Laboratories that extract DNA and RNA with magnetic beads store, mix, heat and spin their samples in one vessel, then throw it away. They need a single-use deep-well plate with 96 wells. Pipettes and sleeved magnets enter from above. The last drop must gather where a tip can reach it. Film is heat-sealed over the wells and later peeled off by hand, so its end must be easy to catch. Gloved fingers must lift a full plate without touching the mouths, and users must see which way round it lies.

The extractor warms columns 1, 6, 7 and 12 from below. Each column has an aluminium strip 9 mm wide and 75 mm long, with eight round pockets of 4.5 mm radius, 2 mm deep, at 9 mm pitch. The wells must seat fully in these pockets.

We are a clean-room plastics moulder. Our toolroom limits core pins to five times their width in length, and there is no labour for assembly or trimming.

| Need | Target or limit |
|---|---|
| Yearly volume | 1,000,000 |
| Footprint, ANSI/SLAS 1 | 127.76 x 85.48 mm, within 0.25 mm |
| Upright edge of foot, ANSI/SLAS 3 short | 2.41 mm |
| Wells, ANSI/SLAS 4 | 9 mm pitch; A1 at 14.38 and 11.24 mm from the edges |
| Liquid in each well | 2.0 mL, with 3 mm of headroom |
| Overall height | 48 mm at most |
| Empty mass | 110 g at most |
| Flat sealing width round each mouth | 0.7 mm at least |
| Well bottoms above the bench | 1 mm at least |
| Spin on a flat carrier, all wells at 2.0 mL and 1.2 g/mL | 4,000 x g, no leak or crack |
| Heat sealer's press | 300 N |
| Thumb pushing down at one end | 50 N, no lasting bend |
| Temperature | -80 °C storage; 121 °C steam for 20 minutes |
| Contact | Water, ethanol, bleach |

## Design

**What the centrifuge asks**

The spin governs the structure. The liquid weighs 96 x 2.0 mL x 1.2 g/mL = 230 g. With about 92 g of plate, 0.3224 kg x 9.81 x 4,000 gives about 12.7 kN onto a flat carrier. The sealer's 300 N is small beside that.

The heater strips pull the other way. They need open space under four columns, and the well bottoms must be exposed. The main problem is therefore to carry 12.7 kN to the carrier without standing in the strips' way.

**Getting 2 mL into a 9 mm cell**

Round wells are the obvious alternative. Take an 8.2 mm bore, 0.6 degrees of draft a side, and the full 48 mm of height. Such a well holds about 2.07 mL to the brim. With 3 mm of headroom it needs about 2.16 mL, so it fails. Its pin would also be 5.5 widths long.

Square wells use the corners. An 8.2 mm mouth leaves 0.8 mm of flat land between neighbours. The well is 39.1 mm deep, and its pin is 39.1 / 8.2 = 4.8 widths long. The square part holds about 2.02 mL and the rounded end about 0.24 mL, which makes 2.26 mL to the brim. At 2.0 mL the surface lies 0.26 mL / 66 mm² = 3.9 mm below the mouth. The plate comes out 41.9 mm high.

The vertical corners have a 0.4 mm radius at the mouth. At the bottom, a 25 degree cone blends the square into a ball end, so the last drop and the beads collect on the well's axis.

**Well bottoms that fit the heater**

The strips' pockets set the outside of each cup at 4.5 mm radius. A concentric 3.4 mm radius inside leaves an even 1.1 mm wall for the heat to cross.

The cups hang 1.7 mm above the bench. A seated strip's top face is then at 1.7 + 2.0 = 3.7 mm. The ceiling of the hollow base is at 3.8 mm, so the cups reach the pocket floors with 0.1 mm to spare. The hollow measures about 121 x 78.8 mm at that ceiling, enough for strips under the end columns.

In the spin, the liquid presses on a cup floor with 1,200 x 39,240 x 0.0352 = 1.66 MPa. The ball carries this at 1.66 x 3.4 / (2 x 1.1) = 2.6 MPa.

**Where the 13 kN goes**

The first choice is to let the foot rim carry the block. The load is then 12.7 kN over a 366 mm perimeter, or about 35 N/mm, crossing a ledge 1.2 mm thick and at least 3.5 mm wide. Even with both edges held, bending reaches 6 x (35 x 3.5 / 2) / 1.2² = about 255 MPa. No moulding plastic that suits this plate takes that.

Ribs under every column would carry the load easily, but they would block the heater.

I use two rib grids, under columns 3 and 4 and under columns 9 and 10. Each sits in the middle of six columns, with two overhanging on either side, so its load is balanced. The ribs are 1.5 mm thick at the bench and thicken upward. Together they put 970 mm² on the carrier: 12,700 / 970 = 13 MPa on average. Each grid is 17.6 mm wide, which leaves a full 9 mm strip's width under columns 2 and 5 as well.

The partitions carry the overhanging columns as deep beams. Two columns weigh 2.1 kN in the spin and act 9.2 mm outside the ribs. The walls running that way total about 10.7 mm of thickness and stand 34 mm high, so bending is 2,100 x 9.2 x 6 / (10.7 x 34²) = about 9.4 MPa.

An outer wall has liquid on one side only. At 12 mm above the bench it sees 1.22 MPa across a 7.6 mm span and is 1.46 mm thick. That gives 1.22 x 7.6² / (2 x 1.46²) = 16.5 MPa, about half of polypropylene's 33 MPa yield.

**A plastic for steam, freezer and bleach**

Polystyrene softens at about 100 °C, so steam rules it out. Polycarbonate stands the steam, but the plate contains 102 cm³ of plastic, and at 1.2 g/cm³ that is 122 g, over the limit. Medical polypropylene at 0.9 g/cm³ gives 92 g. It also resists water, ethanol and bleach. I leave it natural and translucent.

**A rim for film and fingers**

The wall tops form a land 0.5 mm above the surrounding flange, so the sealer's platen presses only where film must bond. The land is 0.8 mm wide between wells and about 1.4 mm wide outside the outer ones.

The flange measures 122.5 x 81 mm. It gives fingers an edge to lift by, away from the mouths, and stiffens the rim. It is about 1.7 mm thick, with a 0.8 mm radius at its root.

A 6.5 mm cut corner at H1 shows the orientation. At the column 12 end, a notch 50 mm long and 3.5 mm deep leaves the film's end free to catch, if the film is cut to reach over it.

**The foot and the waist**

The foot follows the standard outline and has a 2.41 mm upright edge. Above it the base steps in and slopes up to a ledge at 5 mm. The foot locates the plate; the ribs carry it.

The outer cups stand in the ledge as a scalloped row, with a set-back web closing the gaps between them. This keeps the walls there close to the cups' own thickness. The scallops cut away the foot of the block's corners, so a 1 mm diagonal rib carries each corner down to the ledge.

**One shot, four gates**

At a million a year with no assembly labour, the plate is one injection moulding. Ninety-six polished pins form the wells, and a pocketed cavity forms the cups and base. The waist between flange and foot is an undercut for a straight-opening mould, so four side slides form it. The ledge and the flange's underside each slope by 0.1 to 0.15 mm to let the slides draw.

A single central gate would have to fill about 66 mm sideways to the block's corners. Four gates, each amid 24 wells, cut that to about 33 mm before the melt climbs the thin partitions. They sit on rib crossings, clear of the land and the cups. Valve pins must close them cleanly: a 0.5 mm stub in its 0.6 mm recess then stays 0.1 mm off the bench without trimming.

The crossings between cups are cored from below to limit thick plastic, and small lands blunt the sharp creases where cups meet. Four round tool marks, 3 mm across and 0.1 mm deep, lie in the ledge's ceiling.

**From press to bag**

There are no bought parts and nothing is joined. The slides withdraw, the mould opens, and a stripper plate pushes on the land and flange to free the plate from the pins. A robot takes it to cool flat. It is checked for flash, warp and leaks, then bagged.

**Check against the brief**

- Yearly volume: not shown. One cavity running all year has 31.5 s a plate, so the cycle time must be worked out to set the number of cavities. The length of the gate stubs is to be tested.
- Footprint, foot edge and well positions: met as drawn, at 127.76 x 85.48 mm, 2.41 mm, 9 mm pitch and A1 at 14.38 and 11.24 mm. Moulded tolerances are to be tested, since shrinkage moves them.
- Liquid: met, 2.0 mL with 3.9 mm of headroom against 3 mm.
- Sleeved magnets: open. At 2.0 mL only 0.26 mL is free for what a sleeve displaces, so the buyer must give the sleeve's size and the volume used with it.
- Height: met, 41.9 mm against 48 mm.
- Mass: met, 92 g against 110 g.
- Sealing width: met, 0.8 mm at the narrowest against 0.7 mm.
- Clearance under the wells: met, 1.7 mm against 1 mm.
- Heater fit: met as drawn under columns 1, 6, 7 and 12, with only 0.1 mm above the strips. Warp could use that up, so seating is to be tested on moulded plates; if it fails, the ledge's ceiling must rise.
- Spin: not shown, and to be tested once the ribs are changed as below. The stresses worked above are at most about half of yield, but the compressed corner of the crease beside the outer ribs may reach yield. I estimate 0.35 mm of sag, which also bends the ledge, because the foot rests on the carrier too. Held at both edges, and at a stiffness of 1,300 MPa, the ledge would reach 3 x 1,300 x 1.2 x 0.35 / 3.5² = about 134 MPa, far over yield. Before release the ribs must reach below the foot by more than the sag, and the crease's stress must be worked out.
- Heat sealer: met for load, 300 / 970 = 0.3 MPa in the ribs. How far the hot platen softens the 0.8 mm wall tops is to be tested, to set its temperature and time.
- Thumb: to be tested. At the flange's outer edge, 50 N on a 20 mm strip gives 6 x 50 x 5.7 / (20 x 1.74²) = 28 MPa, close to yield. A corner has less support. If either stays bent, the flange must be thicker.
- Temperature: to be tested. Polypropylene is brittle at -80 °C, so a knock there is the risk; after steam, the risk is warp.
- Contact with water, ethanol and bleach: met by the material.
- Core pins: met, 4.8 times their width at the mouth against five.
- Lifting in gloves, peeling and picking up the last drop: to be tested.

Two limits remain. Columns 3, 4, 9 and 10 cannot be heated from below, and a heater block for all 96 wells would need relief for the ribs. Plates also stack rib on land without nesting, so only friction keeps a stack in line. Locating stops must be added unless the buyer rules out loose stacks.

design.py (build123d, millimetres) builds the pieces and their assembly, and ends with product, the parts list, where each made piece names the folder of its shop programs. Its other words: bodies: what moves as one, the first standing still; order: each copy with the way it comes from, and how far; carries: the load of its use; yearly: how many are made in a year; spec: the ratings, loads, sizes and flows of such a product.

FILE: design.py
"""96-well square deep-well plate, 2.2 mL, U-bottom: one polypropylene moulding."""
from math import cos, radians, sin, tan

from build123d import *


# Well grid to ANSI/SLAS 4: centred on the footprint, A1 at the back left
COLUMNS, ROWS, PITCH = 12, 8, 9
HEIGHT = 41.9
MOUTH, MOUTH_R = 8.2, 0.4
WELL_DRAFT = 0.6  # degrees a side; a well takes 2.2 mL nominal, 2.0 mL working

# Cups: a ball end that opens in a cone to the square well
CUP_R, CUP_WALL = 4.5, 1.1
CUP_CLEAR = 1.7  # above the bench
CUP_CONE = 25  # degrees a side
CUP_TOP = 12  # the cones have run out in the outer walls below this
WEB_Z = 8  # the crossings between the cups are cored up to here
CUP_CREASE = (4, 4.7)  # radius and lowest point of the lands that blunt the creases between cups

# Outlines from the bench upward: length, width, corner radius
FOOT = (127.76, 85.48, 2)  # ANSI/SLAS 1
RISER = (125, 82.7, 3)
WEB = (105, 69, 0.8)  # the wall that closes the gaps between the outer cups
BLOCK = (109.5, 73.5, 0.8)
FLANGE = (122.5, 81, 3)
LAND = (110.5, 74.5, 1)

# Base: its hollow clears the 111 x 75 of an SBS skirt up to the ledge, and the cups stand 2.1 free below that
FOOT_H = 2.41  # ANSI/SLAS 3 short flange
RISER_SLOPE = 25
LEDGE_Z, LEDGE_R = 5, 0.8
ROOT_R = 0.5  # where the cups stand in the ledge
CORNER_RIB_T = 1
BASE_T, RIM_WALL = 1.2, 1.5
INSIDE_DRAFT = 4
SLIDE_DRAFT = 0.15
MARK_D, MARK_DEPTH = 3, 0.1
MARK_SPACING = (116, 27)  # round tool marks under the ledge

# Ribs: two grids, under columns 3, 4 and 9, 10, reach the bench and bear the block in a centrifuge.
# The other eight columns stay open, a full pitch wide, for the heater strips of a bead extractor.
RIB_COLUMNS, RIB_WIDTH, RIB_SPACING = 2, 17.6, 6 * PITCH
RIB_T, RIB_DRAFT = 1.5, 0.6
RIB_CREASE = (3.5, 3.3)  # the lands between ribs and cups

# Gates: one amid each quarter of the wells, on a crossing of the ribs
GATE_SPACING = (RIB_SPACING, 4 * PITCH)
GATE_D, GATE_STUB, GATE_DRAFT = 1.6, 0.5, 15
GATE_RECESS_D, GATE_RECESS = 5, 0.6  # keeps the stub off the bench

# Top flange
LAND_H, LAND_SLOPE = 0.5, 30
FLANGE_T, FLANGE_ROOT_R = 1.6, 0.8
FLANGE_Z = HEIGHT - LAND_H
CUT_CORNER = 6.5  # at H1
NOTCH_MOUTH, NOTCH_FLOOR, NOTCH_DEPTH, NOTCH_R = 50, 46, 3.5, 2

HANGING = (Align.CENTER, Align.CENTER, Align.MAX)


def outline(size, z, inset=0):
    """A rounded rectangle at height z."""
    length, width, radius = size
    with BuildSketch(Plane.XY.offset(z)) as sketch:
        RectangleRounded(length - 2 * inset, width - 2 * inset, max(radius - inset, MOUTH_R))
    return sketch.sketch


def cup(radius, top):
    """A ball end and its tangent cone, up to the height top."""
    centre, slant = CUP_CLEAR + CUP_R, radians(CUP_CONE)
    tip, tangent = (0, centre - radius), (radius * cos(slant), centre - radius * sin(slant))
    rim = (tangent[0] + (top - tangent[1]) * tan(slant), top)
    with BuildPart() as body:
        with BuildSketch(Plane.XZ.rotated((0, 0, 45))):
            with BuildLine():
                RadiusArc(tip, tangent, -radius)
                Polyline(tangent, rim, (0, top), tip)
            make_face()
        revolve(axis=Axis.Z)
    return body.part


def well():
    """The room in one well: a tapered square that runs out in the cup."""
    with BuildPart() as room:
        with BuildSketch():
            Rectangle(MOUTH, MOUTH)
        extrude(amount=HEIGHT)
        draft(room.faces().filter_by(Axis.Z, reverse=True), Plane.XY.offset(HEIGHT), -WELL_DRAFT)
        fillet(room.edges().group_by(Axis.Z)[1], MOUTH_R)
        add(cup(CUP_R - CUP_WALL, HEIGHT), mode=Mode.INTERSECT)
    return room.part


def crease_lands(radius, z, columns):
    """Rods through the cups of each row and column, from z up, which show only in the creases."""
    with BuildPart() as rods, Locations((0, 0, z + radius)):
        with GridLocations(PITCH, 0, columns, 1):
            Cylinder(radius, ROWS * PITCH, rotation=(90, 0, 90))
        with GridLocations(0, PITCH, 1, ROWS):
            Cylinder(radius, (columns - 0.5) * PITCH, rotation=(0, 90, 180))
    return rods.part


def ribs():
    """One of the two grids of ribs under the block."""
    step = (RIB_WIDTH - RIB_T) / RIB_COLUMNS
    with BuildPart() as grid:
        with BuildSketch():
            RectangleRounded(RIB_WIDTH, ROWS * PITCH + RIB_T, RIB_T / 2)
            with GridLocations(step, PITCH, RIB_COLUMNS, ROWS):
                RectangleRounded(step - RIB_T, PITCH - RIB_T, MOUTH_R, mode=Mode.SUBTRACT)
        extrude(amount=WEB_Z)
        draft(grid.faces().filter_by(GeomType.PLANE).filter_by(Axis.Z, reverse=True), Plane.XY, -RIB_DRAFT)
        add(crease_lands(*RIB_CREASE, RIB_COLUMNS))
    return grid.part


def underside():
    """The room under the plate: hollow of the base and gaps between the cups and ribs."""
    ceiling, slant = LEDGE_Z - BASE_T, radians(RISER_SLOPE)
    with BuildPart() as room:
        extrude(outline(FOOT, 0, RIM_WALL), FOOT_H - BASE_T, taper=INSIDE_DRAFT)
        extrude(outline(RISER, 0, BASE_T / cos(slant) - FOOT_H * tan(slant)), ceiling, taper=RISER_SLOPE)
        extrude(outline(WEB, ceiling, BASE_T), WEB_Z - ceiling, taper=INSIDE_DRAFT)
        with Locations((0, 0, ceiling)), GridLocations(*MARK_SPACING, 2, 2):
            Cylinder(MARK_D / 2, 2 * MARK_DEPTH)
        with GridLocations(PITCH, PITCH, COLUMNS, ROWS):
            add(cup(CUP_R, WEB_Z + 1), mode=Mode.SUBTRACT)
        add(crease_lands(*CUP_CREASE, COLUMNS), mode=Mode.SUBTRACT)
        with GridLocations(RIB_SPACING, 0, 2, 1):
            add(ribs(), mode=Mode.SUBTRACT)
        with Locations((0, 0, GATE_RECESS)), GridLocations(*GATE_SPACING, 2, 2):
            Cylinder(GATE_RECESS_D / 2, GATE_RECESS, align=HANGING)
            Cone(GATE_D / 2, GATE_D / 2 + GATE_STUB * tan(radians(GATE_DRAFT)), GATE_STUB, align=HANGING, mode=Mode.SUBTRACT)
    return room.part


def scallops():
    """The room round the foot of the well block, where the outer cups show."""
    with BuildPart() as room:
        extrude(outline(FOOT, 0) - outline(WEB, 0), CUP_TOP)
        with GridLocations(PITCH, (ROWS - 1) * PITCH, COLUMNS, 2):
            add(cup(CUP_R, CUP_TOP), mode=Mode.SUBTRACT)
        with GridLocations((COLUMNS - 1) * PITCH, PITCH, 2, ROWS - 2):
            add(cup(CUP_R, CUP_TOP), mode=Mode.SUBTRACT)
    return room.part


def base():
    """The foot, and the step up to the ledge."""
    with BuildPart() as body:
        extrude(outline(FOOT, 0), FOOT_H)
        extrude(outline(RISER, FOOT_H), LEDGE_Z - SLIDE_DRAFT - FOOT_H, taper=RISER_SLOPE)
        fillet(body.edges().group_by(Axis.Z)[-1], LEDGE_R)
        loft([body.faces().sort_by(Axis.Z)[-1], outline(WEB, LEDGE_Z, BASE_T / 2)], ruled=True)
    return body.part


def top_flange():
    """The flange round the mouths, with the cut corner at H1 and the notch at column 12."""
    end, under = FLANGE[0] / 2, FLANGE_Z - FLANGE_T
    with BuildPart() as flange:
        loft([outline(BLOCK, under - SLIDE_DRAFT), outline(FOOT, under), outline(FOOT, FLANGE_Z)], ruled=True)
        with BuildSketch() as plan:
            Rectangle(*FLANGE[:2])
            chamfer(plan.vertices().group_by(Axis.X)[0].sort_by(Axis.Y)[0], CUT_CORNER)
            fillet(plan.vertices(), FLANGE[2])
            Polygon((end, NOTCH_MOUTH / 2), (end - NOTCH_DEPTH, NOTCH_FLOOR / 2),
                    (end - NOTCH_DEPTH, -NOTCH_FLOOR / 2), (end, -NOTCH_MOUTH / 2), align=None, mode=Mode.SUBTRACT)
            fillet(plan.vertices().filter_by_position(Axis.Y, -NOTCH_MOUTH / 2, NOTCH_MOUTH / 2), NOTCH_R)
        extrude(amount=HEIGHT, mode=Mode.INTERSECT)
    return flange.part


def make_plate():
    with BuildPart() as plate:
        # Well block, with the top flange and the raised land that the film seals on
        extrude(outline(BLOCK, FOOT_H), FLANGE_Z - FOOT_H)
        add(top_flange())
        walls = plate.faces().filter_by(Axis.Z, reverse=True).group_by(Axis.Z)[0]
        fillet(walls.edges().group_by(Axis.Z)[-1], FLANGE_ROOT_R)
        extrude(outline(LAND, FLANGE_Z), LAND_H, taper=LAND_SLOPE)
        # The outer cups stand in the ledge, and a rib carries each corner of the block down to it
        add(scallops(), mode=Mode.SUBTRACT)
        add(base())
        fillet(plate.edges().filter_by_position(Axis.Z, LEDGE_Z - SLIDE_DRAFT / 2, LEDGE_Z), ROOT_R)
        with BuildSketch():
            for x, y in ((1, 1), (-1, 1), (-1, -1), (1, -1)):
                with Locations((x * BLOCK[0] / 2, y * BLOCK[1] / 2)):
                    Rectangle(PITCH, CORNER_RIB_T, rotation=45 * x * y)
            add(outline(BLOCK, 0), mode=Mode.INTERSECT)
        extrude(amount=CUP_TOP)
        # Open underside and wells
        add(underside(), mode=Mode.SUBTRACT)
        with GridLocations(PITCH, PITCH, COLUMNS, ROWS):
            add(well(), mode=Mode.SUBTRACT)
    return plate.part


if __name__ == "__main__":
    plate = make_plate()
    assembly = Compound(children=[
        Location((0, 0, 0)) * plate,  # Plate-1
    ])

SIDE = [0, -BLOCK[1] / 2, HEIGHT / 2]  # where fingers or jaws hold the long walls
A1 = [-(COLUMNS - 1) * PITCH / 2, (ROWS - 1) * PITCH / 2, HEIGHT]
WELL_DEPTH = HEIGHT - CUP_CLEAR - CUP_WALL
WEIGHT, FULL_WEIGHT = 0.9, 3  # newtons
POCKET = 2  # depth of a heater strip's pockets

product = {
    "name": "96-well square deep-well plate, 2.2 mL, U-bottom",
    "yearly": 1000000,
    "pieces": {"Plate": {"folder": "plate", "material": "PP medical", "finish": "clear"}},  # natural PP is translucent
    "bodies": {"plate": ["Plate-1"]},
    "order": [{"put": ["Plate-1"]}],
    "carries": [{"on": ["Plate-1"], "newtons": 300}],  # a heat sealer's platen on the land
    "spec": {
        "size": [*FOOT[:2], HEIGHT], "grams": 92,
        "mates": [["Plate-1", "SBS plate"], ["Plate-1", "wells 96"], ["Plate-1", "pitch 9"]],
        "wetted": ["Plate-1"], "meets": ["water", "ethanol", "bleach", "autoclave"],
        "range_c": [-80, 121],
        "rcf": 4000,  # full, on a flat swing-out carrier: 13 kN on 970 mm2 of ribs
        "loads": [{"on": "Plate-1", "newtons": 50, "way": [0, 0, -1], "at": [-BLOCK[0] / 2 - 4, 0, FLANGE_Z]}],  # a thumb
        "acts": [
            {"act": "plate grip", "mate": "gripper", "from": 0, "to": 1, "grip": "Plate-1", "at": SIDE,
             "by": ["the finger pads give against the stiff outer walls"],
             "curve": [[0, 0], [0.5, 6], [1, 15]], "source": "estimated from usual values"},
            {"act": "lift", "mate": "bench", "from": 0, "to": 50, "grip": "Plate-1", "at": SIDE,
             "by": ["weight"], "curve": [[0, 0], [0.5, WEIGHT], [50, WEIGHT]], "source": "worked"},
            {"act": "plate in nest", "mate": "SBS nest", "from": 0, "to": LEDGE_Z, "grip": "Plate-1", "at": SIDE,
             "by": ["the nest's springs on the foot rim"],
             "curve": [[0, 0], [1.5, 4], [LEDGE_Z - 0.2, 2], [LEDGE_Z, 8]], "source": "estimated from usual values"},
            {"act": "lower a pipette tip into a well", "mate": "tip 1000", "from": 0, "to": WELL_DEPTH,
             "grip": "Plate-1", "at": A1, "hold": "Plate-1", "by": ["the cup's floor stops the tip"],
             "curve": [[0, 0], [WELL_DEPTH - 0.2, 0], [WELL_DEPTH, 1]], "source": "estimated"},
            {"act": "press the foil on", "mate": "sealing foil", "from": 0, "to": LAND[0],
             "grip": "Plate-1", "at": [0, 0, HEIGHT], "hold": "Plate-1", "by": ["adhesive"],
             "curve": [[0, 0], [5, 30], [LAND[0], 30]], "source": "estimated"},
            {"act": "seal peel", "mate": "sealing foil", "from": 0, "to": LAND[0],
             "grip": "Plate-1", "at": [LAND[0] / 2, 0, HEIGHT], "hold": "Plate-1", "by": ["adhesive"],
             "curve": [[0, 0], [2, 18], [9, 8], [105, 8], [LAND[0], 0]], "source": "estimated from usual values"},
            {"act": "take the full plate from the nest", "mate": "SBS nest", "from": 0, "to": 50, "grip": "Plate-1", "at": SIDE,
             "by": ["weight", "the nest's springs on the foot rim"],
             "curve": [[0, 0], [0.5, 5], [FOOT_H, 5], [LEDGE_Z, FULL_WEIGHT], [50, FULL_WEIGHT]],
             "source": "weight worked, spring friction estimated"},
            {"act": "seat the cups in heater strips", "mate": "heater strips", "from": 0, "to": POCKET, "grip": "Plate-1", "at": SIDE,
             "by": ["weight"], "curve": [[0, -FULL_WEIGHT], [POCKET - 0.1, -FULL_WEIGHT], [POCKET, 0]], "source": "worked"},
            # The ribs come to rest on the partitions of the plate below
            {"act": "stack on another plate", "mate": "deep-well plate", "from": 0, "to": 1, "grip": "Plate-1", "at": SIDE,
             "by": ["weight"], "curve": [[0, -WEIGHT], [0.9, -WEIGHT], [1, 0]], "source": "worked"},
        ],
    },
}
